Hello,

We are a start-up that watches fisheries and harbour approaches for coastal towns. We need a flying-boat drone: an unmanned, battery-electric aeroplane that takes off from the sea, carries a stabilised day and thermal camera, and lands on the sea again. Two towns are waiting for their first aircraft this season. After that we expect to need 20 a year.

It should patrol at 80 km/h, stay up for an hour and work 20 km from its operator. It must get off the water within 100 m, in waves of up to 0.2 m, and live with salt water all its life. The camera must see from the horizon to 45° below it, ahead and out to both sides.

Take-off mass should be 18 kg, so that two people can carry it down a slipway. Span may be up to 3.5 m. For the road it must come apart without cutting or gluing, with no piece over 2.2 m long or 1.1 m wide. Our chargers are for 44 V nominal, and propulsion may draw 4.6 kW at most.

The crew must be able to change batteries on a beach in five minutes. They must also be able to stop the propulsion by hand from behind, without losing the radio or the position.

We aim at 15,000 euros each for parts and labour, with little money tied up in tooling. Our builder has a general prototype and small-series shop with machining, sheet metal, welding, woodwork, printing and electronics. Its suppliers cast, mould, form and extrude plastics and metals.

Regards,
Operations lead

# The design

Positions run from the stem aft (y) and from the keel at the step up (z), in mm.

**What the sea and the patrol ask for**

1. **Loads.** I size for 4 g at 20.6 kg, because my parts estimate comes out above the 18 kg wanted. With a maximum lift coefficient of 1.3, the wing can only reach 4 g at about 36 m/s. For the planing bottom I assume 35 kPa, still to be tested.

2. **Wing area 0.79 m², span 3.1 m.** At 80 km/h the lift coefficient is 202 N / (302 Pa × 0.79 m²) = 0.85, and stall is near 18 m/s. A 0.6 m² wing would be lighter, but would stall near 20.6 m/s, too close to the 22.2 m/s patrol speed.

**Keeping propellers out of the water**

3. **Two pylons, 850 apart, carry wing, motors and tail above the hull.** Each has a float at its foot, and a motor, the wing and a tail boom at its head. With the motors at z 503, the 457 mm propellers stay 274 above the keel and 63 clear of the hull's sides. Motors at deck height, z 253, would put the tips 24 above the keel, under water. One motor on a mast would need a rudder for steering afloat.

4. **No rudders.** Unequal thrust steers in air and on water: 80 N × 0.425 m = 34 N·m. This saves two servos and linkages. The price is that yaw control is lost with either motor. When one fails, the other would keep turning the aircraft with up to those 34 N·m, so the autopilot stops it too and glides down to the water on ailerons and elevator. It tells a failure by a yaw and a drop in the motors' current that it hasn't commanded. This has to be programmed and flight-tested.

5. **Two cross tubes, 120 apart.** Thrust acts 280 above them, so each pylon puts in 80 N × 0.28 m = 22 N·m. Two tubes take that as a 187 N couple; a single tube would have to take it in torsion through its joint. They are carbon, 25 × 2. With about 12 kg of hull at 4 g and the pylons counted as free to tilt, each sees 45 N·m / 770 mm³ = 58 MPa. Full thrust at that moment adds 187 N × 0.383 m = 72 N·m to one of them, which makes 152 MPa; a sample must carry that before release.

6. **One 4 mm aluminium frame in each pylon** joins tubes, motor, wing and boom. The thin shells fair it, float and brace it sideways. Each float holds 2.2 litres of foam and rights the aircraft with about 22 N × 0.425 m = 9 N·m. The upsetting moment of wind and high masses has yet to be set against that.

**A hull that can be made twenty times a year**

7. **Vacuum-formed ASA skins.** Laid-up carbon would be lighter, but each skin costs hours of hand work. Injection tools for a 1.36 m hull can't be paid back at 20 a year. The cost aim decides for forming, and the mass target suffers for it.

8. **Plywood gives back the stiffness.** Unsupported from keel to chine, a 2 mm bottom would see about 83 MPa at 35 kPa; ASA yields near 40. A keelson, stringers and tube webs cut it into strips of about 43 mm amidships: 35 kPa × 43² / (2 × 2²) = 8 MPa. Poured closed-cell foam backs the wing, tail, stub wings and floats.

9. **Balance.** I estimate the centre of mass at y 736, at the quarter chord of the wing's centre panel and 74 ahead of the step.

**Wing and tail that come apart**

10. **Telescoping carbon spars.** An outer panel lifts 278 N at 4 g, centred 526 out: 146 N·m. The 22 × 18.1 main spar has 566 mm³, so 258 MPa. A load test has to prove the bought tube. The spar slides into the centre panel, and a 10 mm pin behind it stops the panel from turning. One M4 screw releases a panel, and its plug parts by itself.

11. **Booms 30 × 1.5.** At 36 m/s the tail can load them with 794 Pa × 0.214 m² × 0.8 = 136 N; half of that at 640 mm gives 44 N·m, or 48 MPa.

**Axes: what each needs and has**

- **Propellers:** direct-drive outrunners give 2.5 N·m peak at 7,400 rpm, 1.9 kW at the shaft, and about 80 N static thrust each (estimate). Each has two ball bearings. An aluminium firewall and two 8 mm cheeks carry thrust and heat into the frame, and bolts into the centre panel's nose ribs brace them sideways.
- **Ailerons:** full patrol pressure over a surface gives 302 Pa × 0.031 m² × 0.0275 m = 0.26 N·m. The servo is rated at 0.5 N·m, and its arm and horn are both 24 long. At 36 m/s it needs 0.68, under its peak of 1.0.
- **Elevator:** the same sum gives 0.37 N·m at patrol speed, and 0.97 at 36 m/s against a peak of 1.0. Those 3 % rest on an assumed pressure, so it needs a stronger servo or less throw at speed, unless measured hinge moments prove lower. Hinges are carbon rods in acetal bushes.
- **Camera:** three direct-drive gimbal motors, 0.035 N·m each. The tilt motor alone would load the roll axis with 0.013 N·m, so a brass weight balances it. The aluminium ball is the camera's heat sink.

**Power, leads and the stop button**

12. **Two 22 V, 24 Ah packs in series** give 44 V and 1,056 Wh. Full power is 4,600 / 44 = 105 A, through a 125 A fuse and a contactor. Each motor draws 52 A behind a 60 A fuse.

13. **The stop button sits at y 1255, well behind the propellers.** It opens the contactor's coil circuit. The avionics are fed from a tap ahead of the main fuse and stay on.

14. **Leads** run through the stub wings beside the tubes. They pass watertight bulkheads in grommets or potting. Sockets at pylons, wing and tail float in their frames, so tubes and pins carry the loads. The gimbal's lead runs through hollow shafts, and a mechanical stop prevents it from winding up.

**Making**

- **Formed ASA, then routed or drilled:** hull, pylon, wing and tail skins. Each splits at its widest line; the deck has 2° of draft, and the hull's step leans 15 aft so that the sheet draws over it.
- **Printed PETG and ASA:** hatches, rims, collars, tips, tail corners, gimbal arms. These shapes differ everywhere and need no tool.
- **Laser-cut plywood:** frames, ribs, webs and floor; tabs locate the hull's webs and floor. Pylon ribs are laser-cut ASA.
- **Aluminium:** plates laser-cut and drilled, the avionics tray also bent; sleeves, pins, plugs and mast turned; ball halves turned and milled. Anodising and glass plies separate aluminium from carbon.
- **Small pieces:** stainless nuts and acetal bushes turned, the brass weight sawn, the power board etched and assembled.
- **Bought:** carbon tubes, motors, propellers, controllers, servos, packs, camera, avionics, seals, screws.

**Assembly and service**

1. Bond the plywood skeleton in the open, then into the hull bottom.
2. Add tray and deck.
3. Fit avionics through the after hatch, then cross tubes, gimbal and stub wings. Once the leads are sealed, shut the hatches, cover the vent and leak-test through the drain holes.
4. Build each pylon on its frame, close the shells and pour the float.
5. Build the wing on its spars, close the skins and pour the foam.
6. Bolt the pylons on with the centre panel between them, then slide on the outer panels.
7. Screw the fins to the tailplane, which holds them square while they are bonded to the booms.
8. Strap in the packs, test the stop circuit, leave the stop button pressed and fit the propellers last.

For a battery change, press the stop button first, because the hatch lies between the propellers. Then undo four hatch screws, two straps and the packs' plugs; each pack has a lifting loop. The button stays pressed until the hatch is shut and everyone is clear. The same holds for fitting propellers, and a card in the aircraft's kit gives the crew these steps in order.

**Check against the brief**

- Span 3.5 m: met, 3.10 m.
- Road size 2.2 × 1.1 m: met, 1.96 × 0.93 m with outer panels off and propellers upright; a panel with its spar is 1.33 m.
- Mass 18 kg: missed. The estimate is 20.6 kg with prints counted solid. A question for the buyer: is 10.3 kg for each carrier acceptable, or should the skins be laid up at a higher price, in carbon but in glass wherever they would screen an antenna? Whether that saves 2.6 kg has to be worked out first.
- 80 km/h: to be tested.
- One hour: to be tested. With 80 % of the charge, about 45 W for the avionics and propulsion 60 % efficient, it needs a lift-to-drag ratio of about 9.4.
- 20 km: radio link to be tested.
- Take-off in 100 m: to be tested. Reaching 20 m/s needs 41 N net of about 160 N.
- Waves of 0.2 m: to be tested, once the propellers' clearance above the loaded waterline is worked out with one float pushed under.
- Salt water: sealing and corrosion to be tested. Pylon frames, firewalls, cheeks, nose ribs, drag pins and tube plugs are still bare aluminium and need anodising first.
- Camera view: met, with 170° of pan each way. The stem blocks its lower lens ahead only beyond about 58° down, so it can't look straight down.
- 44 V: met, with the two packs charged in series.
- 4.6 kW: not shown yet. It depends on two limits in the autopilot, which aren't in the model. The figure equals the two motors' rating, 2 × 2.3 kW, with no margin at 44 V, and full packs give 12 × 4.2 = 50.4 V. Without limits the motors could then draw up to (50.4 / 44)³ × 4.6 = 6.9 kW, or 69 A through each 60 A fuse. The autopilot must therefore limit the total by measured power, which allows 4,600 / 50.4 = 91 A at that voltage, and each throttle to 44 / 50.4 = 87 %. Then no motor gets more than 44 V and 2.3 kW, even when steering. A bench run with full packs has to confirm both settings.
- Hand stop: met. The button is 0.69 m behind the propellers' plane, and radio and satellite receiver stay fed.
- Five-minute battery change: to be tested.
- Cost: not costed. Parts, hours and forming tools have to be priced. Formed skins, laser-cut plywood, prints without tools, catalogue drives and fixed fins serve it.
- Two aircraft this season, then 20 a year: open until build hours and delivery times are worked out.

Weak spots: the bow skin may see 20 to 30 MPa where forming thins it; if the first hull measures that thin, it needs thicker sheet. The motor mount's first mode is estimated at 200 Hz against 123 turns a second, and needs a shake test. Two blades excite it at twice the turns, so they meet it at 6,000 rpm: the mount must be stiffened or that speed barred. Foam-filled wings are hard to repair inside.

**Still missing: 2.6 kg**

The model that follows has the formed skins and none of the lighter ones; the mass waits for the buyer's answer. The cross tube's load test, the flight test of the glide after a motor failure and the bench run of the power limits hold up its release.

design.py (build123d, millimetres) builds the pieces and their assembly, and ends with product, the parts list, where each made piece names the folder of its shop programs. Its other words: bodies: what moves as one, the first standing still; joins: how the copies of a body hold; joints: a tree, each at 0 in the pose drawn; loops: pins that close a linkage; cables: drawn only; order: each copy with the way it comes from, and how far; show: about six seconds of the product at work; yearly: how many are made in a year; spec: the ratings, loads, sizes and flows of such a product; drives: what moves each axis; tools: tool points with their payload; balances: it walks, flies, swims or balances. Part 1 of 5:

FILE: design.py
"""HAMADORI 3000, a twin-boom flying-boat drone. x runs to port, y aft from the stem, z up from the keel at the step."""

import math
from functools import cache

from build123d import *


# Closed-cell foam, poured with the skins in their tools, backs skins and seams of wing, stub wings, tail and floats
# Hatches, stub wing collars, wing tips and tail corners are printed pieces of their own
SEAM = 0.085  # half of the bond line between two shells
BOND = 0.15  # bond line on the free side of a formed skin; methacrylate fills it, up to 1 where the sheet has thinned
CRUST, TAIL_CRUST, TOP_CRUST = 0.08, 0.04, 0.9  # the dense outside of poured foam counts to the bond line
PANEL_CRUST = [(0, 0.16), (0.88, 0.16), (1, 0)]  # in the outer panels, from the nose to the trailing edge
RIB, FRAME_PLY, HINGE_PLY = 3, 4, 6  # plywood
TAPE_T = 0.5  # glass tape behind the pylons' seams
TRIM_R = 2.7  # inside corners of routed openings

# Hull
SEAM_Z, HULL_END, HULL_WALL = 158, 1360, 2.0
DECK_FULL, DECK_DRAFT, SIDE_FLARE = 2.3, 2, 3
# y, half beam at the knuckle, crown of the deck
HULL_PLAN = [(0, 7, 168), (14, 19, 176), (40, 40, 190), (80, 64, 207), (145, 90, 228), (230, 112, 243), (370, 128, 252), (560, 133, 253),
             (810, 133, 248), (1000, 119, 239), (1150, 88, 225), (1270, 45, 204), (1330, 21, 187), (HULL_END, 10, 174)]
STEP_Y, STEP_RAMP = 810, 15  # the step leans aft so that the sheet draws over it
# y, chine, keel
FOREBODY = [(0, 148, 142), (14, 143, 127), (40, 134, 102), (80, 121, 74), (145, 104, 45), (230, 87, 28), (370, 72, 17), (560, 60, 8), (STEP_Y, 49, 0)]
AFTERBODY = [(STEP_Y + STEP_RAMP, 71, 22), (1000, 92, 48), (1150, 113, 72), (1270, 134, 100), (HULL_END, 150, 143)]
BOW_FRAME_Y, BAY_FRAME_Y, MID_FRAME_Y, STEP_FRAME_Y, STERN_FRAME_Y = 182, 364, 598, 800, 1122
STEM_FRAME_Y, STEM_FRAME_TOP, BEARER_Y = 110, 138, 974
MID_FRAME_TOP, WEB_X, FLOOR_Z, FLOOR_W, SHELF_Z, SHELF_L = 150, 42, 68, 168, 212, 64
TAB, TAB_PLAY, FLOOR_TAB_X, WEB_TABS_Z = 24, 0.2, 63, (90, 128)
PACK_PLAY, CHOCK_H, BREATHER_D, BREATHER_DEPTH = 0.5, 40, 4, 10
# Keelson and stringers part the planing bottom, from the stem to the step, into narrow strips: x, first and last y, depth
KEELSON, INNER_STRINGER = (0, 24, STEP_FRAME_Y, 25), (WEB_X, 68, MID_FRAME_Y, 25)
OUTER_STRINGER, AFTER_STRINGER = (86, BOW_FRAME_Y, STEP_FRAME_Y, 25), (56, STEP_FRAME_Y, STERN_FRAME_Y, 20)
LIMBERS_Y, LIMBER_X, LIMBER_D = (98, 170, 352, 586, 788, 840), 12, 10
# Each compartment has a bung at its low end, beside the keel; that of the after one sits in the step. The hull is tested for leaks through them
BUNGS_Y, BUNG_D, BUNG_L = (170, 352, 788, STEP_Y + STEP_RAMP / 2, 1134), 10, 3
# Formed straps stand half their width above the bottom's rim, and the deck wedges down over them; the well's spigot and the stern lap close the ends
LAP_W, LAP_T, LAP_Y, LAP_PLAY, TRANSOM_LAP = 24, 1.5, (54, 1306), 0.18, 12
STATIC_Z, STATIC_D = 178, 6  # the barometer's ports, one in each side of the deck
# Leads through the watertight frames, each in a sealing grommet: x, z; in the battery bay they keep to the sides
BOW_WAY, GIMBAL_WAY, WIND_WAY, STOP_WAY = (14, 172), (104, 160), (-104, 164), (-24, 190)
PLUS_WAY, MINUS_WAY, SATELLITE_WAY, ANTENNA_WAY, LEAK_WAY, GAUGE_WAY = (7, 196), (-7, 196), (92, 160), (-92, 160), (28, 164), (-33, 168)
LOOM_X, LOOM_Z, LOOM_PITCH, LOOM_SLOT = 62, 172, 7, 8  # potted in their slots
# A loom's leads from below: y in the stub wing, diameter; the feeders are 6 mm2
LANES = {"motor": (715, 3), "plus": (729, 5.5), "minus": (722, 5.5), "aileron": (699, 3), "tail": (705, 3)}
GROMMET_WALL, GROMMET_LIP, GROMMET_SQUEEZE = 1.5, 1, 0.35  # the hole squeezes the neck by a fifth

# Hatches: front, back, half width; then the x and the two y of their screws
FORE_HATCH = (382, 612, 106, 97, (430, 572))
AFT_HATCH = (870, 1100, 83, 74, (915, 1055))
HATCH_R, HATCH_GAP = 14, 0.8
HATCH_WALL, HATCH_EDGE, HATCH_RIB, HATCH_DEPTH, HATCH_RIB_PLAY = 1.8, 3.5, 2.5, 21, 2  # ribs carry the screws' pull to the whole gasket
RIM_WALL, RIM_LAP, RIM_LEDGE, RIM_SIDE_LEDGE = 2, 8, 12, 21
GASKET, GASKET_SQUEEZE, GASKET_W, GASKET_PAD = 5, 1.7, 6, 15
NUT_D, NUT_FLANGE = 6, 10
HATCH_NUT = (5.4, 11, 6.5)  # neck, length, thread; it stops the hatch, and is blind so that no water gets past the screw
HOOD_Y, HOOD_W, HOOD_H, HOOD_L, VENT_D = 570, 28, 11, 34, 8

# Mast and wind sensor
MAST_X, MAST_Y, MAST_FOOT, MAST_TOP = -42, 158, 192, 284
MAST_D, MAST_HEAD, MAST_FLARE = 18, 28, 12
MAST_BORE, MAST_THREAD, MAST_STUD = 10, 16, 11
SENSOR_D, SENSOR_H, SENSOR_DISH = 56, 60, 40
STOP_Y, STOP_D, STOP_NUT = 1255, 12, 2.35

# Gimbal
GIMBAL_Y, GIMBAL_Z, BALL_R, BALL_SPLIT, BALL_GROOVES, BALL_GROOVE_W = 38, 243, 33, 14, (0, -14), 0.9
PAN_Y = 45  # the pan axis runs through the centre of mass of all that it carries
WELL_R, WELL_WALL, WELL_FLOOR, WELL_END, WELL_SLOT, WELL_CHEEK = 38, 3, 165, 148, 32, 52
WELL_SPIGOT = 7  # bonded into the hull bottom
WELL_RIM, WELL_FLARE = 203, 10  # above this height the pocket opens at 45 degrees, and lets the rolled tilt motor pass
BASE_D, BASE_FLANGE, BASE_CIRCLE, CUP_D, CUP_BORE, CUP_FLOOR = 52, 3, 43, 33, 29, 3
PAD, DAMPER_D, DAMPER_NECK, DAMPER_SLEEVE = 1.5, 7.5, 5.6, 5.7  # rubber dampers under the base
GM_D, GM_L, GM_CIRCLE, GM_BORE = 28, 16, 18, 5.5  # gimbal motors
BASE_SEAT, ROLL_FACE, TILT_FACE, ARM_PLATE = 14.4, 41, 26, 5
# Pan stop: a tab under the arm meets a lug on the base just past each end of the range, so that the lead can't be wound up
PAN_LUG_R, PAN_LUG_T, PAN_LUG_H = 22, 3, 3
PAN_TAB_R, PAN_TAB_T, PAN_TAB_W, PAN_TAB_DROP = 19, 2, 6, 4
COVER_D, ROLL_BACK, TILT_BACK = 27, 10, 4  # the covers of the motors' screws, and the recesses under them
ROLL_NOTCH, TILT_NOTCH = (215, 5), (210, 4)  # for the leads: angle from the first screw, depth
LENS_Z, WINDOW_D, WINDOW_T, WINDOW_SEAT, BEZEL_D, BEZEL_SEAT, BEZEL_FACE = 9.5, 16, 1.5, 25, 20, 29, 32
CAMERA_W, CAMERA_EAR, CAMERA_SCREWS, BALL_SCREW_R, BALL_SCREW_SEAT, SEAL_WASHER = 18, 2, [(-5, 21.5), (-5, -21.5)], 21, 16.5, 0.5
# The ball is the camera's heat sink: the camera lies on the cap's lands, and the cap on the shell's bosses and ledge, all in heat paste
BALL_MOUTH, LIP_PLAY, RIM_GAP, CAP_LAND = 28.2, 0.05, 0.1, (-9, 13, 13)  # the land's front, back and inner edge
SHELL_POCKET, CAP_POCKET, HUB_POCKET_R = (28, -9.5, 5.2), (24.5, 18.5, 3.2), 12.5  # radius, x of the floor, corner radius
BALL_THREAD = 5  # M2
BALL_RING, HUB_RING, CORD, GROOVE_W, GROOVE_DEPTH = 54, 23, 1.5, 2, 1.2  # O-rings in machined seats, squeezed by a fifth
WEIGHT_D, WEIGHT_L, WEIGHT_X, WEIGHT_PLAY = 30, 14, -26, 0.25  # balances the tilt motor about the roll axis

# Cross tubes and stub wings
TUBES_Y, TUBE_Z, TUBE_D, TUBE_WALL = (640, 760), 223, 25, 2
STUB_R, STUB_ARC, STUB_END, STUB_WALL, STUB_SKIN_X = 17.5, 290, 846, 3, (124, 397)
STUB_SCREW_Y, STUB_SCREW_IN, STUB_POST, STUB_HOLE_D = 660, 23, 10, 3.2
# A stub wing is fast at the hull only: its end wall is centred on the tubes by rubber sleeves, so that it can grow and the tubes can spring
SPLASH_WALL, TUBE_SEAL_D, TUBE_SEAL_BORE, STUB_END_GAP, STUB_DUCT = 6, 28, 24.4, 1.2, (714, 48, 14)
SLEEVE_D, SLEEVE_L, SLEEVE_RECESS, SLEEVE_WEB, SLEEVE_COLLAR = 29, 40, 10, 3, 32
SLEEVE_BORE, SLEEVE_LEAD_IN = 25.2, 1
PLUG_R, PLUG_L, PLUG_LIP = TUBE_D / 2 - TUBE_WALL - 0.05, 22, 1.5

# Sealed connectors: width, height, length of the socket, length of the plug. Those of pylons, wing and tail mate as the joint goes home
PYLON_CONNECTOR, JOINT_CONNECTOR, GIMBAL_CONNECTOR = (52, 12, 23, 30), (14, 9, 14, 24), (9, 9, 14, 7)
CONNECTOR_GAP, CONNECTOR_X, CONNECTOR_Y = 1, 404, 708
# Their sockets float in sealed frames, so that tubes, spars and pins locate the joints and bear their loads; the lead-ins gather more than the float
PYLON_FLOAT, JOINT_FLOAT, FLOAT_FRAME_L, SOCKET_LEAD_IN, PLUG_LEAD_IN = 1.5, 1, 6, 1.2, 0.9

# Pylons, floats and booms
PYLON_X, PYLON_WALL, PLATE = 425, 1.35, 4
# z, leading edge, trailing edge, half thickness
PYLON = [(165, 520, 896, 29), (183, 544, 876, 25), (200, 568, 864, 22), (225, 596, 858, 20), (250, 625, 856, 19), (280, 647, 858, 19), (320, 657, 867, 19),
         (370, 660, 889, 19), (410, 661, 923, 19), (440, 662, 975, 18), (470, 663, 1050, 16), (500, 664, 1085, 13)]
FLOAT_Y, FLOAT_Z, FLOAT_TRIM = 481, 159, 2
# along the float, radius
FLOAT = [(0, 0), (4, 14), (16, 25), (45, 35), (110, 41), (220, 42), (330, 41), (420, 35), (500, 23), (548, 11), (568, 4)]
BLEND_Z, BLEND, BLEND_SINK = 204, 20, 0.8  # the strut flares into the float from this height, and runs out this far along and under its skin
# The foam goes in through the inner shell at the float's tail, with the nose down; vents at both ends of the float deck let the air out of the pylon's foot
FLOAT_POUR, FLOAT_VENTS_Y, FLOAT_VENT_D = 532, (580, 830), 3
FLOAT_DECK_Z, FRAME_FOOT, PYLON_DRAIN = 199, 202, (835, 202.5, 8)  # the drain lies level with the frame's foot
# y, half width, bottom, top
HEAD = [(730, 11, 480, 516), (790, 17, 466, 522), (860, 20, 455, 521), (930, 21, 451, 517), (1000, 21, 451, 511), (1080, 19, 459, 506), (1140, 17, 469, 503)]
HEAD_NOSE = 778
BOOM_Z, BOOM_D, BOOM_WALL, BOOM_START, BOOM_END, SPIGOT_END = 486, 30, 1.5, 1010, 1648, 1130
BOOM_SCREW_Y = 1570
CHEEK_SCREWS, SCREW_BOSS, NUT_BOSS = [(910, 502), (965, 494)], 13, 12
COLLAR_Y = (1016, 1086)
LOW_RIB_Z, HIGH_RIB_Z, HEAD_RIB_Z, PYLON_TAPE_Z = 270, 415, 472, (206, 400)
ESC_Y, ESC_Z, ESC_W, ESC_L, ESC_T, ESC_PITCH = 727, 340, 36, 100, 15.5, 88
COVER_W, COVER_L, COVER_T = 42, 112, 1.5
LEAD_SLOT = (681, 428, 454)  # where the motor's lead leaves the pylon: back, bottom, top

# Motors and propellers
MOTOR_Y, MOTOR_Z, MOTOR_D, MOTOR_CIRCLE, MOUNT_D, MOUNT_L = 636, 503, 48, 30, 42, 50
# Under its fairing the motor stands on an aluminium firewall, whose two cheeks clamp the frame and lead the heat into it
FIREWALL_D, FIREWALL_T, FIREWALL_SCREW_Z, FIREWALL_THREAD = 38.4, 6, 5.5, 11.5
TONGUE_H, CHEEK_T, CHEEK_END, MOUNT_SCREW_Y, TIE_BOLTS_Y, NOSE_NOTCH = 20, 8, 724, 656, (690, 718), (36, 18)
FAIRING_SCREW_Y, FAIRING_SEAT, FAIRING_THREAD = 674, 3, 6  # two screws from below hold the fairing on the cheeks
PROP_D, PROP_PITCH, PROP_SEAT, PROP_HUB, PROP_ANGLES = 457, 254, 66, 14, (11, 37)
PROP_WASHER_D, PROP_WASHER_T = 26, 3.5
# radius, chord, thickness
BLADE = [(10, 19, 12), (25, 21, 9.5), (45, 31, 6.5), (75, 39, 5), (110, 37, 4), (150, 30, 3), (190, 21, 2.2), (218, 14, 1.6), (PROP_D / 2, 7, 1.2)]

# Wing: NACA 4412 with a straight leading edge
WING_Y, WING_Z, INCIDENCE, HALF_SPAN, ROOT_CHORD, TIP_CHORD = 664, 504, 7.5, 1550, 290, 195
WING_THICK, WING_CAMBER, SKIN, TAIL_SKIN = 0.12, 0.04, 1.05, 0.85
EDGE = 1.3  # half of a trailing edge, which is two skins thick
PANEL, TIP_L = HALF_SPAN - PYLON_X, 20
SPIGOT, SPIGOT_PLAY = 12, 0.35  # under the ends of the skins
ROOT_GAP = PLATE / 2 + 0.2
SPAR_Y, SPAR_Z = 78, 9.6
# outside, bore, from x, to x
SLEEVE_SPAR, MAIN_SPAR, MID_SPAR, TIP_SPAR = (25, 22.1, ROOT_GAP - PYLON_X, PYLON_X - ROOT_GAP), (22, 18.1, -200, 500), (18, 14.1, 400, 780), (14, 12, 700, 1050)
ROOT_RIB_X, INNER_RIB_X, OUTER_RIB_X, CENTRE_RIB_X = 19.5, 240, 760, 140
PIN_Y, PIN_Z, PIN_D, PIN_L, LOCK_X, LOCK_W, LOCK_H = 180, 10, 10, 84, 33, 24, 17
PIN_COLLAR, PIN_DOWEL, DOWEL_SEAT, LOCK_TENON = 20, 7.5, 2.03, (18, 14)
NOSE_WINDOW, REAR_WINDOW, OUTER_WINDOW, TAIL_WINDOW, FOAM_HOLE = (24, 56), (100, 160), (98, 140), (76, 140), 10  # the foam runs through them
# Each bay of a panel is poured upright through the nose window of its own end rib, and vents behind the spar
ROOT_VENT, HINGE_VENT = (140, 162), (98, 122)
WING_LEAD_Y, CONDUIT_D = 115, 8
# The centre panel ends in aluminium nose ribs, bonded on its spar and on a front tube; each motor's cheeks are bolted to one, and so braced sideways
NOSE_RIB_T, NOSE_RIB_END, NOSE_VENT, FRONT_TUBE_Y, FRONT_TUBE_Z, FRONT_TUBE_D = 8, 97, (41, 4.5, 10), 15, 2.8, 12

# Ailerons and elevator share one section
FLAP_CHORD, FLAP_R, FLAP_WALL, FLAP_EDGE, COVE = 55, 7.4, 0.9, 1.1, 5.5
AILERON_X, AILERON_Z, AILERON_L, ELEVATOR_L = 480, 5.8, 560, 403
BUSH_SEAT, BUSH_D = 8, 8.08  # knurled and pressed in
ROD_D, BUSH_L, BUSH_FLANGE, END_PLAY, DOWEL_Y, WEB_Y = 6, 7, 10, 0.2, 20, 11.5
HORN_T, HORN_L, AILERON_LINK, ELEVATOR_LINK, SERVO_RISE = 2, 24, 82, 102, 3.6
SERVO_L, SERVO_W, SERVO_H, SERVO_LUGS, SERVO_OFFSET = 36, 15, 30, 46, 10
BAY_X, BAY_W, BAY_L, LID_T, LID_LAP, LID_SCREW = -21, 74, 64, 1.8, 5, (46, 21)  # the servos' openings and their lids
LID_NUT, LID_NUT_SEAT = (5.4, 6, 7), 6.1  # neck, length, tapped right through; its hole in the skin
LID_NUT_Z, LID_RECESS_D = 0.65, 10.4  # its flange is bonded to the outside of the skin, in a recess of the lid
CLEVIS_L, CLEVIS_THREAD, AILERON_ROD, ELEVATOR_ROD = 26, 10, 50, 70

# Tail
TAIL_Y, TAIL_Z, TAIL_TRIM, TAIL_CHORD, TAIL_THICK = 1708, 621, 2, 252, 0.105
CORNER_W, FIN_TOP, CAP_H, TAIL_SCREWS, TAIL_SCREW_SEAT = 16, -20, 14, (36, 134), 9.4
TAIL_SPAR_Y, TAIL_SPAR_D, TAIL_RIB_X, TAIL_LEAD_Y, FIN_WEB_Y = 55, 16, 200, 104, 70
LUG_W, LUG_L, LUG_TOP = 10, 12, 6  # the fin cap's lugs in the tail corner
SOCKET_START, SOCKET_CONE, SOCKET_Z, SOCKET_TENON, FIN_WINDOWS_Z = 1558, 1700, -135, (11, 26), (-185, -80)
SOCKET_BORES = (16, SOCKET_CONE - 10), (13, 1762), (6, 1800)  # diameter, y of its end
CORNER_WALL, CORNER_BAYS = 2.6, ((9, 27), (66, 94), (114, 125), (143, 184))  # the tail corner is hollow between its fittings
FOAM_VENT_X, FOAM_VENT_Y, FOAM_VENT_D = 110, 95, 4.5
# below the tailplane, leading edge, trailing edge, thickness by chord
FIN = [(-233, 18, 200, 0.025), (-226, 10, 202, 0.075), (-138, -85, 222, 0.085), (FIN_TOP, 0, TAIL_CHORD, TAIL_THICK)]
# y and radius of the cuff that takes the boom
CUFF = [(1590, 16.22), (1652, 16.22), (1735, 8)]
CUFF_MOUTH = -104

# Packs and avionics
PACK_L, PACK_W, PACK_H, PACK_X, STRAP_W, STRAP_T, STRAPS_Y = 200, 80, 75, 40.5, 25, 1.2, (450, 545)
LOOP_W, LOOP_L, LOOP_H = 20, 60, 28
# Every unit and screw on the tray lies under the after hatch; the power board stands over the second row
TRAY_Z, TRAY_W, TRAY_T, TRAY_LIP, TRAY_FLANGE, TRAY_BOLT_X, TRAY_BOLT_Z = 120, 136, 1.5, 26, 16, 58, 137
TRAY_RELIEF, TRAY_WINDOW = 4, (846, 96, 52)  # at the corners; y, width and length
UNIT_L, UNIT_EARS, UNIT_EAR_T, POWER_ROW, BOARD_Y = 56, 70, 2, 924, 1024
# x, y, width, height
SWITCH, BRANCH, FUSE = (-36, POWER_ROW, 48, 26), (10, POWER_ROW, 38, 20), (46, POWER_ROW, 26, 20)
RADIO, PILOT, COMPUTER = (-41, BOARD_Y, 40, 16), (0, BOARD_Y, 38, 18), (41, BOARD_Y, 40, 22)
# The autopilot floats on four gel grommets, whose sleeves stop the screws
PILOT_EARS, GEL_D, GEL_NECK, GEL_LIP, GEL_SLEEVE_D, GEL_SLEEVE = 24, 9, 7, 2.5, 5, 6.5
BOARD_W, BOARD_L, BOARD_T, BOARD_R, BOARD_EDGE, STANDOFF, STANDOFF_STUD = 118, 124, 2, 3, 5, 50, 6
# plugs on the power board: x, y from its middle
SUPPLY_PITCH = 3.96
PLUGS = {"supply": (14, -54), "contactor": (-5, -55), "pilot": (2, 55), "radio": (-41, 55), "computer": (35, 55),
         "starboard motor": (-44, -55), "starboard aileron": (-32, -55), "elevator": (-18, -55), "stop": (STOP_WAY[0], 55), "port aileron": (32, -55), "port motor": (44, -55)}

# Worked out from the above
SKIN_GAP, TAIL_GAP, HULL_GAP, PYLON_GAP = (wall + BOND for wall in (SKIN, TAIL_SKIN, HULL_WALL, PYLON_WALL))
LEDGE_DEPTH, NUT_DEPTH = HATCH_EDGE + GASKET - GASKET_SQUEEZE, HATCH_EDGE + 0.1
TONGUE_Y, CHEEK_X, CAP_TOP = MOTOR_Y + FIREWALL_T, PLATE / 2 + CHEEK_T, FIN_TOP + SEAM
STUB_SCREWS_X = STUB_SKIN_X[0] + STUB_SCREW_IN, STUB_SKIN_X[1] - STUB_SCREW_IN
SWEEP = math.degrees(math.atan((ROOT_CHORD - TIP_CHORD) / PANEL))
DROOP = math.degrees(math.atan(AILERON_Z / FLAP_CHORD))
HINGE_Y = ROOT_CHORD - AILERON_X * math.tan(math.radians(SWEEP)) - FLAP_CHORD
FLAP_START = HORN_T / 2 + SEAM
SERVO_RIB_X = -(HORN_T / 2 + END_PLAY + BUSH_L - HINGE_PLY / 2)
HINGE_RIB_X = FLAP_START + AILERON_L + END_PLAY + BUSH_L - HINGE_PLY / 2
TAIL_HALF = PYLON_X - CORNER_W
ELEVATOR_X = TAIL_HALF - (BUSH_L - HINGE_PLY) - END_PLAY - ELEVATOR_L - FLAP_START
TUBE_END = PYLON_X + SLEEVE_L / 2 - SLEEVE_RECESS - SLEEVE_WEB
PACK_Y, PACK_Z = MID_FRAME_Y - FRAME_PLY / 2 - PACK_L / 2, FLOOR_Z + FRAME_PLY / 2
TRAY_FRONT, TRAY_BACK, TRAY_TOP = STEP_FRAME_Y + FRAME_PLY / 2, STERN_FRAME_Y - FRAME_PLY / 2, TRAY_Z + TRAY_T
BOARD_HOLES = [(i * (BOARD_W / 2 - BOARD_EDGE), j * (BOARD_L / 2 - BOARD_EDGE)) for i in (1, -1) for j in (1, -1)]
UNIT_HOLES = [(x, y + k * UNIT_EARS / 2) for x, y, _, _ in (SWITCH, BRANCH, FUSE, RADIO, COMPUTER) for k in (1, -1)]
PILOT_HOLES = [(PILOT[0] + i * PILOT_EARS / 2, PILOT[1] + j * UNIT_EARS / 2) for i in (1, -1) for j in (1, -1)]
TRAY_HOLES = UNIT_HOLES + [(x, BOARD_Y + y) for x, y in BOARD_HOLES] + PILOT_HOLES
BALL_SCREWS = [(BALL_SCREW_R * math.cos(math.radians(60)), k * BALL_SCREW_R * math.sin(math.radians(60))) for k in (1, -1)]
PAN_SEAT, CAP_FOOT = WELL_FLOOR + PAD + BASE_SEAT, CAMERA_W / 2
RING_X, HUB_SEAT = (CAP_FOOT + BALL_SPLIT) / 2, TILT_FACE - ARM_PLATE
LOCK_L, WING_CONNECTOR_X = 2 * (LOCK_X - ROOT_RIB_X - RIB / 2), JOINT_CONNECTOR[2] - PLATE / 2
PYLON_SOCKET, JOINT_SOCKET = (PYLON_CONNECTOR, PYLON_FLOAT, CONNECTOR_X - STUB_SKIN_X[1] + SPIGOT), (JOINT_CONNECTOR, JOINT_FLOAT, JOINT_CONNECTOR[2])
MIDDLE_Y = sum(TUBES_Y) / 2
UP, DOWN = (Align.CENTER, Align.CENTER, Align.MIN), (Align.CENTER, Align.CENTER, Align.MAX)

WING = Pos(0, WING_Y, WING_Z) * Rot(-INCIDENCE, 0, 0)
HINGE = Pos(AILERON_X, HINGE_Y, AILERON_Z) * Rot(0, 0, -SWEEP)
TAIL = Pos(0, TAIL_Y, TAIL_Z) * Rot(-TAIL_TRIM, 0, 0)
FLOAT_AXIS = Pos(0, FLOAT_Y, FLOAT_Z) * Rot(-FLOAT_TRIM, 0, 0)
BOOM_AXIS = TAIL.inverse() * Pos(0, 0, BOOM_Z) * Rot(-90, 0, 0) * Rot(0, 0, 180)
SIDEWAYS, CROSSWISE = Plane.YZ.location, Plane.XZ.location


# ---------------------------------------------------------------- lines and lofts

def curve(rows, s):
    """The sizes of a table at s, on smooth curves that never overshoot its rows."""
    rates = [[(v - u) / (b[0] - a[0]) for u, v in zip(a[1:], b[1:])] for a, b in zip(rows, rows[1:])]
    slopes = [rates[0], *([2 * p * q / (p + q) if p * q > 0 else 0 for p, q in zip(a, b)] for a, b in zip(rates, rates[1:])), rates[-1]]
    k = max(min(sum(r[0] <= s for r in rows), len(rows) - 1) - 1, 0)
    h = rows[k + 1][0] - rows[k][0]
    t = (s - rows[k][0]) / h
    return [(1 + 2 * t) * (1 - t) ** 2 * a + t * (1 - t) ** 2 * h * p + t * t * (3 - 2 * t) * b + t * t * (t - 1) * h * q
            for a, b, p, q in zip(rows[k][1:], rows[k + 1][1:], slopes[k], slopes[k + 1])]


def straight(rows, s):
    """The sizes of a table at s, on straight lines between its rows."""
    k = max(min(sum(r[0] <= s for r in rows), len(rows) - 1) - 1, 0)
    t = (s - rows[k][0]) / (rows[k + 1][0] - rows[k][0])
    return [a + t * (b - a) for a, b in zip(rows[k][1:], rows[k + 1][1:])]


def steps(a, b, n):
    return [a + (b - a) * i / n for i in range(n + 1)]


def eased(a, b, n, share=0.7):
    """Steps that crowd toward both ends."""
    return [a + (b - a) * ((1 - share) * t + share * (1 - math.cos(math.pi * t)) / 2) for t in steps(0, 1, n)]


def inset(line, s, t, wall):
    """The point t of a skin's section at s, moved in by wall, square to the skin."""
    u, v = line(s, t)
    du, dv = (b - a for a, b in zip(line(s, t - 0.001), line(s, t + 0.001)))
    nu, nv = -dv / math.hypot(du, dv), du / math.hypot(du, dv)
    lean = sum((b - a) * n for a, b, n in zip(line(s - 0.5, t), line(s + 0.5, t), (nu, nv)))
    return u + nu * wall * math.hypot(1, lean), v + nv * wall * math.hypot(1, lean)


def spline(points):
    return Edge.make_spline([Vector(p) for p in points], parameters=list(range(len(points))))


def shut(points, *corners):
    """A smooth line through points, closed by straight ones over corners."""
    back = [points[-1], *corners, points[0]]
    return Wire([spline(points), *(Edge.make_line(a, b) for a, b in zip(back, back[1:]))])


def ring(points):
    return Wire([Edge.make_spline([Vector(p) for p in points[:-1]], periodic=True, parameters=list(range(len(points))))])


def outline(*points):
    """A face with these corners; a third number rounds a corner."""
    area = sum(a[0] * b[1] - b[0] * a[1] for a, b in zip(points, points[1:] + points[:1]))
    with BuildSketch() as sketch:
        Polygon(*[p[:2] for p in (points if area > 0 else points[::-1])], align=None)
        for x, y, radius in (p for p in points if len(p) == 3):
            fillet(sketch.vertices().sort_by_distance((x, y, 0))[0], radius)
    return sketch.sketch


def turned(*points):
    """A body about z from the corners (radius, z) of its half section."""
    with BuildPart() as part:
        revolve(Plane.XZ * outline(*points), Axis.Z)
    return part.part


def plate(sketch, thickness):
    with BuildPart() as part:
        extrude(sketch, thickness / 2, both=True)
    return part.part


def other_hand(shape):
    with BuildPart() as part:
        mirror(shape, Plane.YZ)
    return part.part


def aerofoil(chord, thick, camber, t):
    """A NACA four-digit section: t runs from -1 at the upper trailing edge round the nose to 1."""
    u = t * t
    half = 5 * thick * chord * (0.2969 * abs(t) - 0.126 * u - 0.3516 * u ** 2 + 0.2843 * u ** 3 - 0.1036 * u ** 4) + EDGE * u
    mean = camber * chord * (u * (0.8 - u) / 0.16 if u < 0.4 else (0.2 + 0.8 * u - u * u) / 0.36)
    return u * chord, mean - math.copysign(half, t)


def wing_line(x, t):
    return aerofoil(ROOT_CHORD + (TIP_CHORD - ROOT_CHORD) * x / PANEL, WING_THICK, WING_CAMBER, t)


def centre_line(x, t):
    return wing_line(0, t)


def tail_line(x, t):
    return aerofoil(TAIL_CHORD, TAIL_THICK, 0, t)


def fin_line(z, t):
    front, back, thick = straight(FIN, z)
    y, x = aerofoil(back - front, thick, 0, t)
    return -x, front + y


def foil(line, x, wall=0, end=None):
    """The points of a wing section, wall inside its skin, as far aft as end."""
    chord = line(x, 1)[0]
    last = math.sqrt((end or chord - wall) / chord)
    return [inset(line, x, t, wall) for t in steps(-last, last, 32)]


def foil_body(line, x0, x1, wall=0, end=None):
    return Solid.make_loft([shut([(x, y, z) for y, z in foil(line, x, wall, end)]) for x in (x0, x1)], ruled=True)


def skin_of(line):
    return TAIL_SKIN if line is tail_line else SKIN


def room_at(line, x, y):
    """How low and how high a rib may reach at y."""
    t = math.sqrt(y / line(x, 1)[0])
    return [inset(line, x, k * t, skin_of(line) + BOND)[1] for k in (1, -1)]


def on_wing(y, z):
    """A point of the wing's section in the side view of the aircraft."""
    return tuple((WING * Pos(0, y, z)).position)[1:]


def deck_line(y, t):
    beam, top = curve(HULL_PLAN, y)
    c, s = math.cos(t), math.sin(t)
    r = (abs(c) ** DECK_FULL + abs(s) ** DECK_FULL) ** (-1 / DECK_FULL)
    rise = (top - SEAM_Z) * r * s
    return (beam - rise * math.tan(math.radians(DECK_DRAFT))) * r * c, SEAM_Z + rise


def deck_x(y, z):
    beam, top = curve(HULL_PLAN, y)
    return (beam - (z - SEAM_Z) * math.tan(math.radians(DECK_DRAFT))) * (1 - ((z - SEAM_Z) / (top - SEAM_Z)) ** DECK_FULL) ** (1 / DECK_FULL)


def deck_points(y, wall, start):
    return [(x, y, z) for x, z in (inset(deck_line, y, t, wall) for t in steps(start, math.pi - start, 20))]


@cache
def deck_body(wall=0):
    """The deck, or the room under it; both reach a little below the knuckle."""
    below = 1.5 + (wall > 0)
    return Solid.make_loft([shut(deck_points(y, wall, -math.asin(below / (curve(HULL_PLAN, y)[1] - SEAM_Z)))) for y in eased(wall, HULL_END - wall, 34)])


@cache
def deck_patch(y0, y1, wall, inner=None, half=None):
    """A length of the deck, wall under its surface: solid, or a layer that ends at inner and, with square edges, at half to each side."""
    def section(y):
        start = straight([(deck_line(y, t)[0], t) for t in steps(math.pi / 2, 0, 60)], half)[0] if half else 0.1
        over = deck_points(y, wall, start)
        if inner is None:
            return shut(over)
        under = deck_points(y, inner, start)
        return Wire([spline(over), Edge.make_line(over[-1], under[-1]), spline(under[::-1]), Edge.make_line(under[0], over[0])])
    return Solid.make_loft([section(y) for y in steps(y0, y1, 8)])


def on_deck(body, x, y):
    """The place on top of body over (x, y), with z square to the surface."""
    point, normal = max(body.find_intersection_points(Axis((x, y, 0), (0, 0, 1))), key=lambda hit: hit[0].Z)
    return Plane(point, Vector(0, 1, 0).cross(normal), normal).location


def bottom_corners(rows, y, wall):
    """Knuckle, chine and keel of the hull's bottom, from starboard to port."""
    def side(s, t):
        beam, chine = curve(HULL_PLAN, s)[0], curve(rows, s)[0]
        return beam - (1 - t) * (SEAM_Z - chine) * math.tan(math.radians(SIDE_FLARE)), chine + t * (SEAM_Z - chine)

    def vee(s, t):
        (x, chine), keel = side(s, 0), curve(rows, s)[1]
        return t * x, keel + t * (chine - keel)

    (a, b), (c, d) = [[Vector(inset(line, y, t, wall)) for t in (0.1, 0.9)] for line in (vee, side)]
    top = SEAM_Z + 1.5 + (wall > 0)
    keel, rim = a - (b - a) * (a.X / (b - a).X), c + (d - c) * ((top - c.Y) / (d - c).Y)
    chine = a + (b - a) * ((c - a).cross(d - c).Z / (b - a).cross(d - c).Z)
    return [(-rim.X, top), (-chine.X, chine.Y), (0, keel.Y), (chine.X, chine.Y), (rim.X, top)]


@cache
def bottom_body(wall=0):
    fore, aft = ([Wire.make_polygon([(x, y, z) for x, z in bottom_corners(rows, y, wall)]) for y in stations] for rows, stations in
                 ((FOREBODY, eased(wall, STEP_Y - wall / 2, 26, 0.85)), (AFTERBODY, eased(STEP_Y + STEP_RAMP - wall / 2, HULL_END - wall, 16))))
    return Solid.make_loft(fore).fuse(Solid.make_loft([fore[-1], aft[0]], ruled=True), Solid.make_loft(aft))


def strut_line(z, t):
    front, back, half = curve(PYLON, z)
    c = math.cos(t)
    return half * math.sin(t) * (1 + 0.3 * c ** 2 + 0.25 * c ** 3), (front + back) / 2 - (back - front) / 2 * c


def head_line(y, t):
    half, low, high = curve(HEAD, y)
    return half * math.cos(t), (low + high) / 2 + (high - low) / 2 * math.sin(t)


def float_line(_, t):
    """Radius and length along the float; t is the root of the length, which keeps the nose round."""
    return math.copysign(curve([(math.sqrt(s), r) for s, r in FLOAT], abs(t))[0], t), t * t


ROUND_STRUT = steps(-math.pi / 2, 1.5 * math.pi, 32)


def strut_body(wall, levels):
    return Solid.make_loft([ring([(*inset(strut_line, z, t, wall), z) for t in ROUND_STRUT]) for z in levels])


def float_body(wall):
    profile = [inset(float_line, 0, t, wall) for t in steps(0, math.sqrt(FLOAT[-1][0] - wall), 24)]
    return FLOAT_AXIS * Rot(0, 180, 0) * Solid.revolve(Face(shut([(0, wall), *profile[1:]], (0, profile[-1][1]))), 360, Axis.Y)


def on_float(point, wall):
    """Where point falls on a float, wall under its skin, and the skin's normal there."""
    x, y, z = (FLOAT_AXIS.inverse() * Pos(point)).position
    before, radius, after = (float_line(0, math.sqrt(y + k / 2))[0] for k in (-1, 0, 1))
    out = Vector(x, 0, z).normalized()
    spot, normal = Vector(0, y, 0) + out * (radius - wall * math.hypot(1, after - before)), (out - Vector(0, after - before, 0)).normalized()
    return (FLOAT_AXIS * Pos(spot)).position, (FLOAT_AXIS * Pos(normal)).position - FLOAT_AXIS.position


def blend_line(t, wall, count):
    """A parabola from the strut's flank round its corner with the float."""
    top, corner = (Vector(*inset(strut_line, z, t, wall), z) for z in (BLEND_Z, BLEND_Z - 1))
    down = (corner - top).normalized()
    for _ in range(6):
        spot, normal = on_float(corner, wall)
        corner += down * ((spot - corner).dot(normal) / down.dot(normal))
    foot = on_float(corner + (down - normal * down.dot(normal)).normalized() * BLEND, wall + BLEND_SINK)[0]
    return [top * (1 - u) ** 2 + corner * (2 * u * (1 - u)) + foot * u * u for u in steps(0, 1, count)]


def strut_foot(wall):
    """The blend of strut and float; it is shut inside the float."""
    rings = [ring(points) for points in zip(*[blend_line(t, wall, 6) for t in ROUND_STRUT])]
    floor = ring([(x / 2, y, FLOAT_Z) for x, y in (strut_line(BLEND_Z, t) for t in ROUND_STRUT)])
    return Solid(Shell([Face(rings[0]), *Shell.make_loft(rings).faces(), *Shell.make_loft([rings[-1], floor], True).faces(), Face(floor)])).fix()


@cache
def pylon_body(wall=0):
    """Float, strut and boom fairing as one body, or the room in them."""
    past = wall > 0
    head = Solid.make_loft([ring([(x, y, z) for x, z in (inset(head_line, y, t, wall) for t in steps(-math.pi, math.pi, 16))])
                            for y in steps(HEAD[0][0] + wall, HEAD[-1][0] + 8 + past, 12)])
    levels = steps(BLEND_Z, PYLON[-1][0] + past, 23)
    return strut_body(wall, steps(*levels[:2], 3) + levels[2:]).fuse(strut_foot(wall)).fuse(float_body(wall)).fuse(head)


def fin_section(z, wall):
    if not wall:
        return shut([(*fin_line(z, t), z) for t in steps(-1, 1, 32)])
    points = [(*inset(fin_line, z, t, wall), z) for t in steps(0.04, 0.997, 16)]
    return shut(points, (-4, points[-1][1], z), (-4, points[0][1], z))


@cache
def fin_body(wall=0):
    """The fin with its cuff, in the tailplane's frame, or the room in its port half."""
    levels = [FIN[0][0] + wall, *(row[0] for row in FIN[1:-1]), FIN_TOP + 6 + (wall > 0)]
    blade = Solid.make_loft([fin_section(z, wall) for z in levels], ruled=True)
    cuff = turned((0, CUFF[0][0] - wall), (CUFF[0][1] - wall, CUFF[0][0] - wall), *((r - wall, y) for y, r in CUFF[1:]), (0, CUFF[-1][0]))
    return blade.fuse(BOOM_AXIS * cuff)


def flap_section(wall=0):
    """Round nose and flat flanks of aileron and elevator, about the hinge."""
    lean = math.asin((FLAP_R - FLAP_EDGE) / FLAP_CHORD)
    r = FLAP_R - wall
    end = min(FLAP_CHORD - wall, (r - 0.15) / math.sin(lean))
    nose, tail = (r * math.sin(lean), r * math.cos(lean)), (end, (r - end * math.sin(lean)) / math.cos(lean))
    with BuildSketch() as sketch:
        with BuildLine():
            ThreePointArc(nose, (-r, 0), (nose[0], -nose[1]))
            Polyline((nose[0], -nose[1]), (tail[0], -tail[1]), tail, nose)
        make_face()
    return sketch.sketch


def connector_plan(size, grow=0):
    with BuildSketch() as sketch:
        RectangleRounded(size[0] + 2 * grow, size[1] + 2 * grow, 2.5 + grow)
    return sketch.sketch


def frame_plan(size, play, grow=0):
    """The outside of the frame in which a socket floats by play."""
    return connector_plan(size, 3 * play + 1.5 + grow)


# ---------------------------------------------------------------- hull

def bottom_rows(y):
    return FOREBODY if y < STEP_Y else AFTERBODY


def bilge(x, y):
    """How low a part inside the hull may reach."""
    return straight(bottom_corners(bottom_rows(y), y, HULL_GAP)[2:4], x)[0]


def on_side(body, side, y, z):
    """The place on the port (1) or starboard (-1) side of body, with z square to the surface."""
    point, normal = max(body.find_intersection_points(Axis((0, y, z), (side, 0, 0))), key=lambda hit: side * hit[0].X)
    return Plane(point, z_dir=normal).location


@cache
def bung_places():
    hits = [min(bottom_body().find_intersection_points(Axis((-LIMBER_X, y, 0), (0, 0, 1))), key=lambda hit: hit[0].Z) for y in BUNGS_Y]
    return [Plane(point, z_dir=normal).location for point, normal in hits]


@cache
def static_places():
    return [on_side(deck_body(), side, BOARD_Y, STATIC_Z) for side in (1, -1)]


def make_hull_bottom():
    with BuildPart() as part:
        add(bottom_body())
        add(bottom_body(HULL_WALL), mode=Mode.SUBTRACT)
        split(bisect_by=Plane.XY.offset(SEAM_Z - SEAM), keep=Keep.BOTTOM)
        with Locations(*bung_places()):
            Cylinder(BUNG_D / 2 + 0.1, 8, mode=Mode.SUBTRACT)
    return part.part


def hatch_plan(hatch, ends=0, sides=None):
    """The opening of a hatch from above, grown at its ends and sides."""
    front, back, half = hatch[:3]
    with BuildSketch() as sketch:
        with Locations((0, (front + back) / 2)):
            RectangleRounded(2 * (half + (ends if sides is None else sides)), back - front + 2 * ends, max(HATCH_R + ends, 6))
    return sketch.sketch


def well_plan(play=0):
    """The bow well from above: a round pocket for the gimbal, and a slot behind it for its arm."""
    with BuildSketch() as sketch:
        with Locations((0, PAN_Y)):
            Circle(WELL_R + WELL_WALL + play)
        with Locations((0, (WELL_END + PAN_Y) / 2)):
            RectangleRounded(WELL_SLOT + 2 * (WELL_WALL + play), WELL_END - PAN_Y + 2 * play, 9 + play)
        with Locations((0, WELL_CHEEK + play)):
            RectangleRounded(150, WELL_CHEEK + 25, 10, align=(Align.CENTER, Align.MAX))
    return sketch.sketch


def shoulder_window(side):
    """Where the cross tubes and the leads between them leave the deck, from above."""
    r, z = TUBE_D / 2 + 2.3, TUBE_Z + 0.8
    ends = [[(side * deck_x(y + reach * math.cos(a), z + k * r * math.sin(a)), y + reach * math.cos(a)) for a in steps(-math.pi / 2, math.pi / 2, 8)]
            for y, k, reach in zip(TUBES_Y, (-1, 1), (-r, 1.3 * r))]
    return Face(Wire([spline(ends[0]), Edge.make_line(ends[0][-1], ends[1][0]), spline(ends[1]), Edge.make_line(ends[1][-1], ends[0][0])]))


def deck_openings():
    mast = Face(Wire.make_circle(MAST_D / 2 + 0.2, Plane((MAST_X, MAST_Y, 0))))
    return {"bow well": well_plan(BOND), "mast": mast, "fore hatch": hatch_plan(FORE_HATCH), "port shoulder": shoulder_window(1),
            "starboard shoulder": shoulder_window(-1), "after hatch": hatch_plan(AFT_HATCH)}


@cache
def stop_place():
    return on_deck(deck_body(), 0, STOP_Y)


def make_deck():
    with BuildPart() as part:
        add(deck_body())
        add(deck_body(HULL_WALL), mode=Mode.SUBTRACT)
        split(bisect_by=Plane.XY.offset(SEAM_Z + SEAM))
        extrude([face for opening in deck_openings().values() for face in opening.faces()], 300, dir=(0, 0, 1), mode=Mode.SUBTRACT)
        with Locations(stop_place()):
            Cylinder(STOP_D / 2 + 0.1, 12, mode=Mode.SUBTRACT)
        with Locations(*static_places()):
            Cylinder(STATIC_D / 2 + 0.1, 8, mode=Mode.SUBTRACT)
    return part.part


def lap_face(y, wall, width=LAP_W):
    """Across the port knuckle, wall under the hull's outside: a shallow vee that is alike above and below the seam."""
    rise = math.asin(width / 2 / (curve(HULL_PLAN, y)[1] - SEAM_Z))
    knuckle, edge = (inset(deck_line, y, t, wall)[0] for t in (0, rise))
    edge = min(edge, knuckle - width / 2 * math.tan(math.radians(SIDE_FLARE)))
    return [(edge, SEAM_Z - width / 2), (knuckle, SEAM_Z), (edge, SEAM_Z + width / 2)]


def lap_section(y, near, far, width=LAP_W):
    return lap_face(y, near, width) + lap_face(y, far, width)[::-1]


@cache
def make_lap_strap():
    """Turned over about the hull's length, it is the starboard one."""
    with BuildPart() as part:
        add(Solid.make_loft([Wire.make_polygon([(x, y, z - SEAM_Z) for x, z in lap_section(y, HULL_GAP, HULL_GAP + LAP_T)]) for y in eased(*LAP_Y, 36)]))
    return part.part


def make_stern_lap():
    """Carries the lap round the transom."""
    start, end = LAP_Y[1] + 2 * SEAM, HULL_END - HULL_GAP - 0.5

    def section(y):
        port = lap_face(y, *straight([(start, HULL_GAP, LAP_W), (end, HULL_GAP + BOND, TRANSOM_LAP)], y))
        return Wire.make_polygon([(x, y, z) for x, z in port] + [(-x, y, z) for x, z in port[::-1]])

    inside = [(lap_face(y, HULL_GAP + 2 * LAP_T)[0][0], y) for y in (start - 1, end - 2 * LAP_T)]
    with BuildPart() as part:
        add(Solid.make_loft([section(y) for y in steps(start, end, 4)]))
        extrude(Pos(0, 0, SEAM_Z) * outline(*inside, *[(-x, y) for x, y in inside[::-1]]), LAP_W, both=True, mode=Mode.SUBTRACT)
    return part.part


def hatch_span(hatch):
    return hatch[0] - 45, hatch[1] + 45


@cache
def hatch_screws(hatch):
    return [on_deck(deck_patch(*hatch_span(hatch), 0), side * hatch[3], y) for y in hatch[4] for side in (1, -1)]


@cache
def vent_place():
    return on_deck(deck_patch(*hatch_span(FORE_HATCH), 0), 0, HOOD_Y + HOOD_L / 3)


def hatch_layer(hatch, top, bottom, plan, half=None):
    """What lies under plan, between two depths below the deck's surface."""
    with BuildPart() as part:
        extrude(plan, 300, dir=(0, 0, 1))
        add(deck_patch(*hatch_span(hatch), top, bottom, half), mode=Mode.INTERSECT)
    return part.part


def rim_opening(hatch, less=0):
    return hatch_plan(hatch, -RIM_LEDGE - less, -RIM_SIDE_LEDGE - less)


def hatch_lid(hatch):
    """A thick edge on the gasket, a deep rib all round inside the rim, and a rib across at each pair of screws."""
    with BuildSketch() as bays:
        add(rim_opening(hatch, HATCH_RIB_PLAY + HATCH_RIB))
        with Locations(*[(0, y) for y in hatch[4]]):
            Rectangle(2 * hatch[2], HATCH_RIB, mode=Mode.SUBTRACT)
    with BuildPart() as part:
        add(hatch_layer(hatch, 0, HATCH_DEPTH, hatch_plan(hatch, -HATCH_GAP), hatch[2] + 0.2))
        add(hatch_layer(hatch, HATCH_EDGE, HATCH_DEPTH + 2, hatch_plan(hatch, 2) - rim_opening(hatch, HATCH_RIB_PLAY)), mode=Mode.SUBTRACT)
        add(hatch_layer(hatch, HATCH_WALL, HATCH_DEPTH + 2, bays.sketch), mode=Mode.SUBTRACT)
        with Locations(*hatch_screws(hatch)):
            Cylinder(1.7, 10, mode=Mode.SUBTRACT)
    return part.part


def make_fore_hatch():
    with BuildPart() as part:
        add(hatch_lid(FORE_HATCH))
        with Locations(vent_place()):
            Cylinder(VENT_D / 2, 10, mode=Mode.SUBTRACT)
    return part.part


def make_after_hatch():
    return hatch_lid(AFT_HATCH)


def hatch_rim(hatch):
    """A lap that is bonded under the deck, and a sunken ledge for the gasket; all edges stand square to the deck."""
    front, back, half = hatch[:3]
    with BuildPart() as part:
        add(deck_patch(front - RIM_LAP, back + RIM_LAP, HULL_GAP, LEDGE_DEPTH + RIM_WALL, half + RIM_LAP))
        add(deck_patch(front, back, 0, LEDGE_DEPTH, half + RIM_LAP / 2), mode=Mode.SUBTRACT)
        add(deck_patch(front + RIM_LEDGE, back - RIM_LEDGE, 0, HATCH_DEPTH, half - RIM_SIDE_LEDGE + 4.5), mode=Mode.SUBTRACT)
        with Locations(*hatch_screws(hatch)):
            Cylinder(NUT_D / 2 + 0.1, LEDGE_DEPTH + RIM_WALL + 2, align=DOWN, mode=Mode.SUBTRACT)
    return part.part


def make_fore_rim():
    return hatch_rim(FORE_HATCH)


def make_after_rim():
    return hatch_rim(AFT_HATCH)

def make_gasket(hatch):
    """A narrow band with a pad round each nut, drawn as thick as it is before the hatch squeezes it."""
    pads = [tuple((place * Pos(0, 0, GASKET / 2 - LEDGE_DEPTH)).position)[:2] for place in hatch_screws(hatch)]
    ends, sides = 2 - RIM_LEDGE, 6 - RIM_SIDE_LEDGE
    with BuildSketch() as band:
        add(hatch_plan(hatch, ends + GASKET_W, sides + GASKET_W) - hatch_plan(hatch, ends, sides))
        with Locations(*pads):
            Circle(GASKET_PAD / 2)
    with BuildPart() as part:
        add(hatch_layer(hatch, LEDGE_DEPTH - GASKET, LEDGE_DEPTH, band.sketch))
        with Locations(*hatch_screws(hatch)):
            Cylinder(NUT_D / 2 + 0.2, LEDGE_DEPTH + 2, align=DOWN, mode=Mode.SUBTRACT)
    return part.part


def flanged_nut(neck, length, depth):
    with BuildPart() as part:
        Cylinder(NUT_D / 2, neck, align=DOWN)
        with Locations((0, 0, -neck)):
            Cylinder(NUT_FLANGE / 2, length - neck, align=DOWN)
        chamfer(part.faces().sort_by(Axis.Z)[-1].edges(), 0.3)
        Hole(1.5, depth)
        add(turned((0, 0), (1.25, 0), (1.25, -depth - 1.75), (0, -depth - 2.5)), mode=Mode.SUBTRACT)
    return part.part


def make_hatch_nut():
    return flanged_nut(*HATCH_NUT)


def make_lid_nut():
    return flanged_nut(*LID_NUT)


def make_vent_hood():
    """A low hood, open forward, over the hatch's membrane vent."""
    def vault(wall):
        arches = []
        for y, size in ((-wall, 1), (0.45 * HOOD_L, 0.97), (0.8 * HOOD_L, 0.72), (HOOD_L - wall, 0.35)):
            arches.append(shut([((size * HOOD_W / 2 - wall) * math.cos(a), y, (size * HOOD_H - wall) * math.sin(a)) for a in steps(-0.3, math.pi + 0.3, 10)]))
        return Solid.make_loft(arches)
    with BuildPart() as part:
        add(vault(0))
        add(vault(1.4), mode=Mode.SUBTRACT)
        split(bisect_by=Plane.XY)
    return part.part


def make_bow_well():
    with BuildPart() as spigot:
        extrude(Pos(0, 0, SEAM_Z - WELL_SPIGOT) * well_plan(), WELL_SPIGOT + SEAM)
        add(bottom_body(HULL_GAP), mode=Mode.INTERSECT)
    with BuildPart() as part:
        extrude(Pos(0, 0, SEAM_Z + SEAM) * well_plan(), 100)
        add(deck_body(), mode=Mode.INTERSECT)
        add(spigot.part)
        with BuildSketch(Plane.XY.offset(WELL_FLOOR)):
            with Locations((0, PAN_Y)):
                Circle(WELL_R)
            Rectangle(120, 2 * (GIMBAL_Y + 8))
        extrude(amount=100, mode=Mode.SUBTRACT)
        with Locations((0, PAN_Y, WELL_RIM)):
            Cone(WELL_R, WELL_R + WELL_FLARE, WELL_FLARE, align=UP, mode=Mode.SUBTRACT)
        extrude(Plane.YZ * outline((65, 180), (WELL_END - 5, 219), (WELL_END - 5, 240), (65, 240)), WELL_SLOT / 2, both=True, mode=Mode.SUBTRACT)
        extrude(Plane.YZ * outline((92, 140), (92, SEAM_Z + 14), (WELL_END + 5, 216), (WELL_END + 5, 140)), 30, both=True, mode=Mode.SUBTRACT)
        extrude(Pos(0, PAN_Y, WELL_FLOOR) * connector_plan(GIMBAL_CONNECTOR, BOND), -20, mode=Mode.SUBTRACT)
        with Locations((0, PAN_Y, WELL_FLOOR)):
            with PolarLocations(BASE_CIRCLE / 2, 4, 45):
                Hole(2, 5.5)
    return part.part


def stringer_foot(stringer, y):
    """Its lower edge follows the hull's bottom; the after stringers run on level over the step."""
    return bilge(stringer[0] + FRAME_PLY / 2, max(y, STEP_Y + STEP_RAMP + 3) if stringer[2] > STEP_Y else y)


def stringer(sizes):
    """It is housed in every frame that it meets, and has a limber hole at the low end of each bay."""
    _, first, last, depth = sizes
    start, end = max(first - FRAME_PLY / 2, (STEP_Y + STEP_RAMP + 3) * (last > STEP_Y)), last + FRAME_PLY / 2
    foot = [(y, stringer_foot(sizes, y)) for y in eased(start, end, 24)]
    with BuildSketch() as sketch:
        with BuildLine():
            Spline(*foot)
            Spline(*[(y, z + depth) for y, z in foot])
            for y, z in (foot[0], foot[-1]):
                Line((y, z), (y, z + depth))
        make_face()
        if start > first:
            with Locations(foot[0]):
                Rectangle(start - first + FRAME_PLY / 2, depth, align=(Align.MAX, Align.MIN))
        with Locations(*[(y, stringer_foot(sizes, y)) for y in LIMBERS_Y if first < y < last]):
            Circle(LIMBER_D / 2, mode=Mode.SUBTRACT)
    return plate(sketch.sketch, FRAME_PLY)


def make_keelson():
    return stringer(KEELSON)


def make_inner_stringer():
    return stringer(INNER_STRINGER)


def make_outer_stringer():
    return stringer(OUTER_STRINGER)


def make_after_stringer():
    return stringer(AFTER_STRINGER)


def hull_section(y):
    """What a frame at y fills: the hull's inside, less the bond line, its fillets at the chines, and the lap straps."""
    y += math.copysign(FRAME_PLY / 2, y - 600)
    corners = bottom_corners(bottom_rows(y), y, HULL_GAP)
    arch = [(x, z) for x, _, z in deck_points(y, HULL_GAP, 0)]
    lap = lap_section(y, 0, HULL_GAP + LAP_T + LAP_PLAY, LAP_W + 1)
    with BuildSketch() as sketch:
        add(Face(shut(arch, *corners[1:-1])))
        for corner, radius in zip(corners[1:-1], (8, 16, 8)):
            fillet(sketch.vertices().sort_by_distance((*corner, 0))[0], radius)
        add([outline(*[(side * x, z) for x, z in lap]) for side in (1, -1)], mode=Mode.SUBTRACT)
    return sketch.sketch


def stringer_notches(y):
    """x, z, width and height of the housings in the frame at y; they are open below, but for those over the step."""
    notches = []
    for sizes in (KEELSON, INNER_STRINGER, OUTER_STRINGER, AFTER_STRINGER):
        x, first, last, depth = sizes
        if first <= y <= last:
            top = depth + max(stringer_foot(sizes, y + k * FRAME_PLY / 2) for k in (1, -1))
            height = depth if y == first == STEP_FRAME_Y else 2 * depth
            notches.append((x, top - height / 2, FRAME_PLY, height))
    return notches


def hull_frame(y, leads=(), slots=(), bolts=False):
    """A breather at the crown, above any flooded waterline, joins each compartment to the vent."""
    with BuildSketch() as sketch:
        add(hull_section(y))
        with Locations((0, curve(HULL_PLAN, y)[1] - BREATHER_DEPTH)):
            Circle(BREATHER_D / 2, mode=Mode.SUBTRACT)
        for way, d in leads:
            with Locations(way):
                Circle(d / 2 + GROMMET_WALL, mode=Mode.SUBTRACT)
        for x, z, w, h in [*slots, *stringer_notches(y)]:
            with Locations((x, z), (-x, z)):
                Rectangle(w + TAB_PLAY, h + TAB_PLAY, mode=Mode.SUBTRACT)
        if bolts:
            with Locations((TRAY_BOLT_X, TRAY_BOLT_Z), (-TRAY_BOLT_X, TRAY_BOLT_Z)):
                Circle(2.25, mode=Mode.SUBTRACT)
    return sketch.sketch


FLOOR_SLOTS = [(FLOOR_TAB_X, FLOOR_Z, TAB, FRAME_PLY)]
WEB_SLOTS = [(WEB_X, z, FRAME_PLY, TAB) for z in WEB_TABS_Z]
SIDE_LEADS = [(GIMBAL_WAY, 3), (WIND_WAY, 3)]
# The ways through each bulkhead, with their leads' diameters
LEADS = {BOW_FRAME_Y: [((side * BOW_WAY[0], BOW_WAY[1]), 3) for side in (1, -1)], BAY_FRAME_Y: SIDE_LEADS,
         STEP_FRAME_Y: SIDE_LEADS + [(PLUS_WAY, 6), (MINUS_WAY, 6), (SATELLITE_WAY, 2), (ANTENNA_WAY, 2), (LEAK_WAY, 2), (GAUGE_WAY, 2)],
         STERN_FRAME_Y: [(STOP_WAY, 3)]}


def make_bow_bulkhead():
    return plate(hull_frame(BOW_FRAME_Y, LEADS[BOW_FRAME_Y]), FRAME_PLY)


def make_bay_bulkhead():
    return plate(hull_frame(BAY_FRAME_Y, LEADS[BAY_FRAME_Y], FLOOR_SLOTS), FRAME_PLY)


def low_frame(y, top, window=None, slots=()):
    """A frame that ends below the deck; a limber hole each side of the keel lets the bilge run to its bung."""
    with BuildSketch() as sketch:
        add(hull_frame(y, slots=slots))
        if window:
            with Locations((0, window[0])):
                SlotOverall(*window[1:], mode=Mode.SUBTRACT)
        with Locations(*[(side * LIMBER_X, bilge(LIMBER_X, y)) for side in (1, -1)]):
            Circle(LIMBER_D / 2, mode=Mode.SUBTRACT)
        with Locations((0, top)):
            Rectangle(300, 200, align=(Align.CENTER, Align.MIN), mode=Mode.SUBTRACT)
    return plate(sketch.sketch, FRAME_PLY)


def make_stem_frame():
    """Carries the keelson and the inner stringers where the bow meets the waves."""
    return low_frame(STEM_FRAME_Y, STEM_FRAME_TOP)


def make_mid_frame():
    """The packs' after stop."""
    return low_frame(MID_FRAME_Y, MID_FRAME_TOP, (100, 58, 56), FLOOR_SLOTS + WEB_SLOTS)


def make_tray_bearer():
    """Halves the tray's span, between its two rows of units."""
    return low_frame(BEARER_Y, TRAY_Z, (92, 84, 32))


def loom_slot():
    with BuildSketch() as sketch:
        with Locations((0, LOOM_Z + 2 * LOOM_PITCH)):
            SlotCenterToCenter(4 * LOOM_PITCH, LOOM_SLOT, rotation=90)
    return sketch.sketch


def make_step_bulkhead():
    with BuildSketch() as sketch:
        add(hull_frame(STEP_FRAME_Y, LEADS[STEP_FRAME_Y], WEB_SLOTS, True))
        with Locations((LOOM_X, 0), (-LOOM_X, 0)):
            add(loom_slot(), mode=Mode.SUBTRACT)
    return plate(sketch.sketch, FRAME_PLY)


def make_loom_potting():
    with BuildSketch() as sketch:
        add(loom_slot())
        for k, (_, d) in enumerate(LANES.values()):
            with Locations((0, LOOM_Z + k * LOOM_PITCH)):
                Circle(d / 2, mode=Mode.SUBTRACT)
    return plate(sketch.sketch, FRAME_PLY)


def make_stern_bulkhead():
    return plate(hull_frame(STERN_FRAME_Y, LEADS[STERN_FRAME_Y], bolts=True), FRAME_PLY)


CHOCK_L = PACK_Y - PACK_L / 2 - PACK_PLAY - BAY_FRAME_Y - FRAME_PLY / 2
CHOCK_Y = BAY_FRAME_Y + (FRAME_PLY + CHOCK_L) / 2


def make_pack_chock():
    """Keeps a pack from running forward when the hull meets the water."""
    with BuildSketch() as sketch:
        Rectangle(CHOCK_L, CHOCK_H, align=(Align.CENTER, Align.MIN))
        Rectangle(TAB / 2, 2 * FRAME_PLY)
        chamfer(sketch.vertices().group_by(Axis.Y)[-1].sort_by(Axis.X)[-1], 5)
    return plate(sketch.sketch, FRAME_PLY)
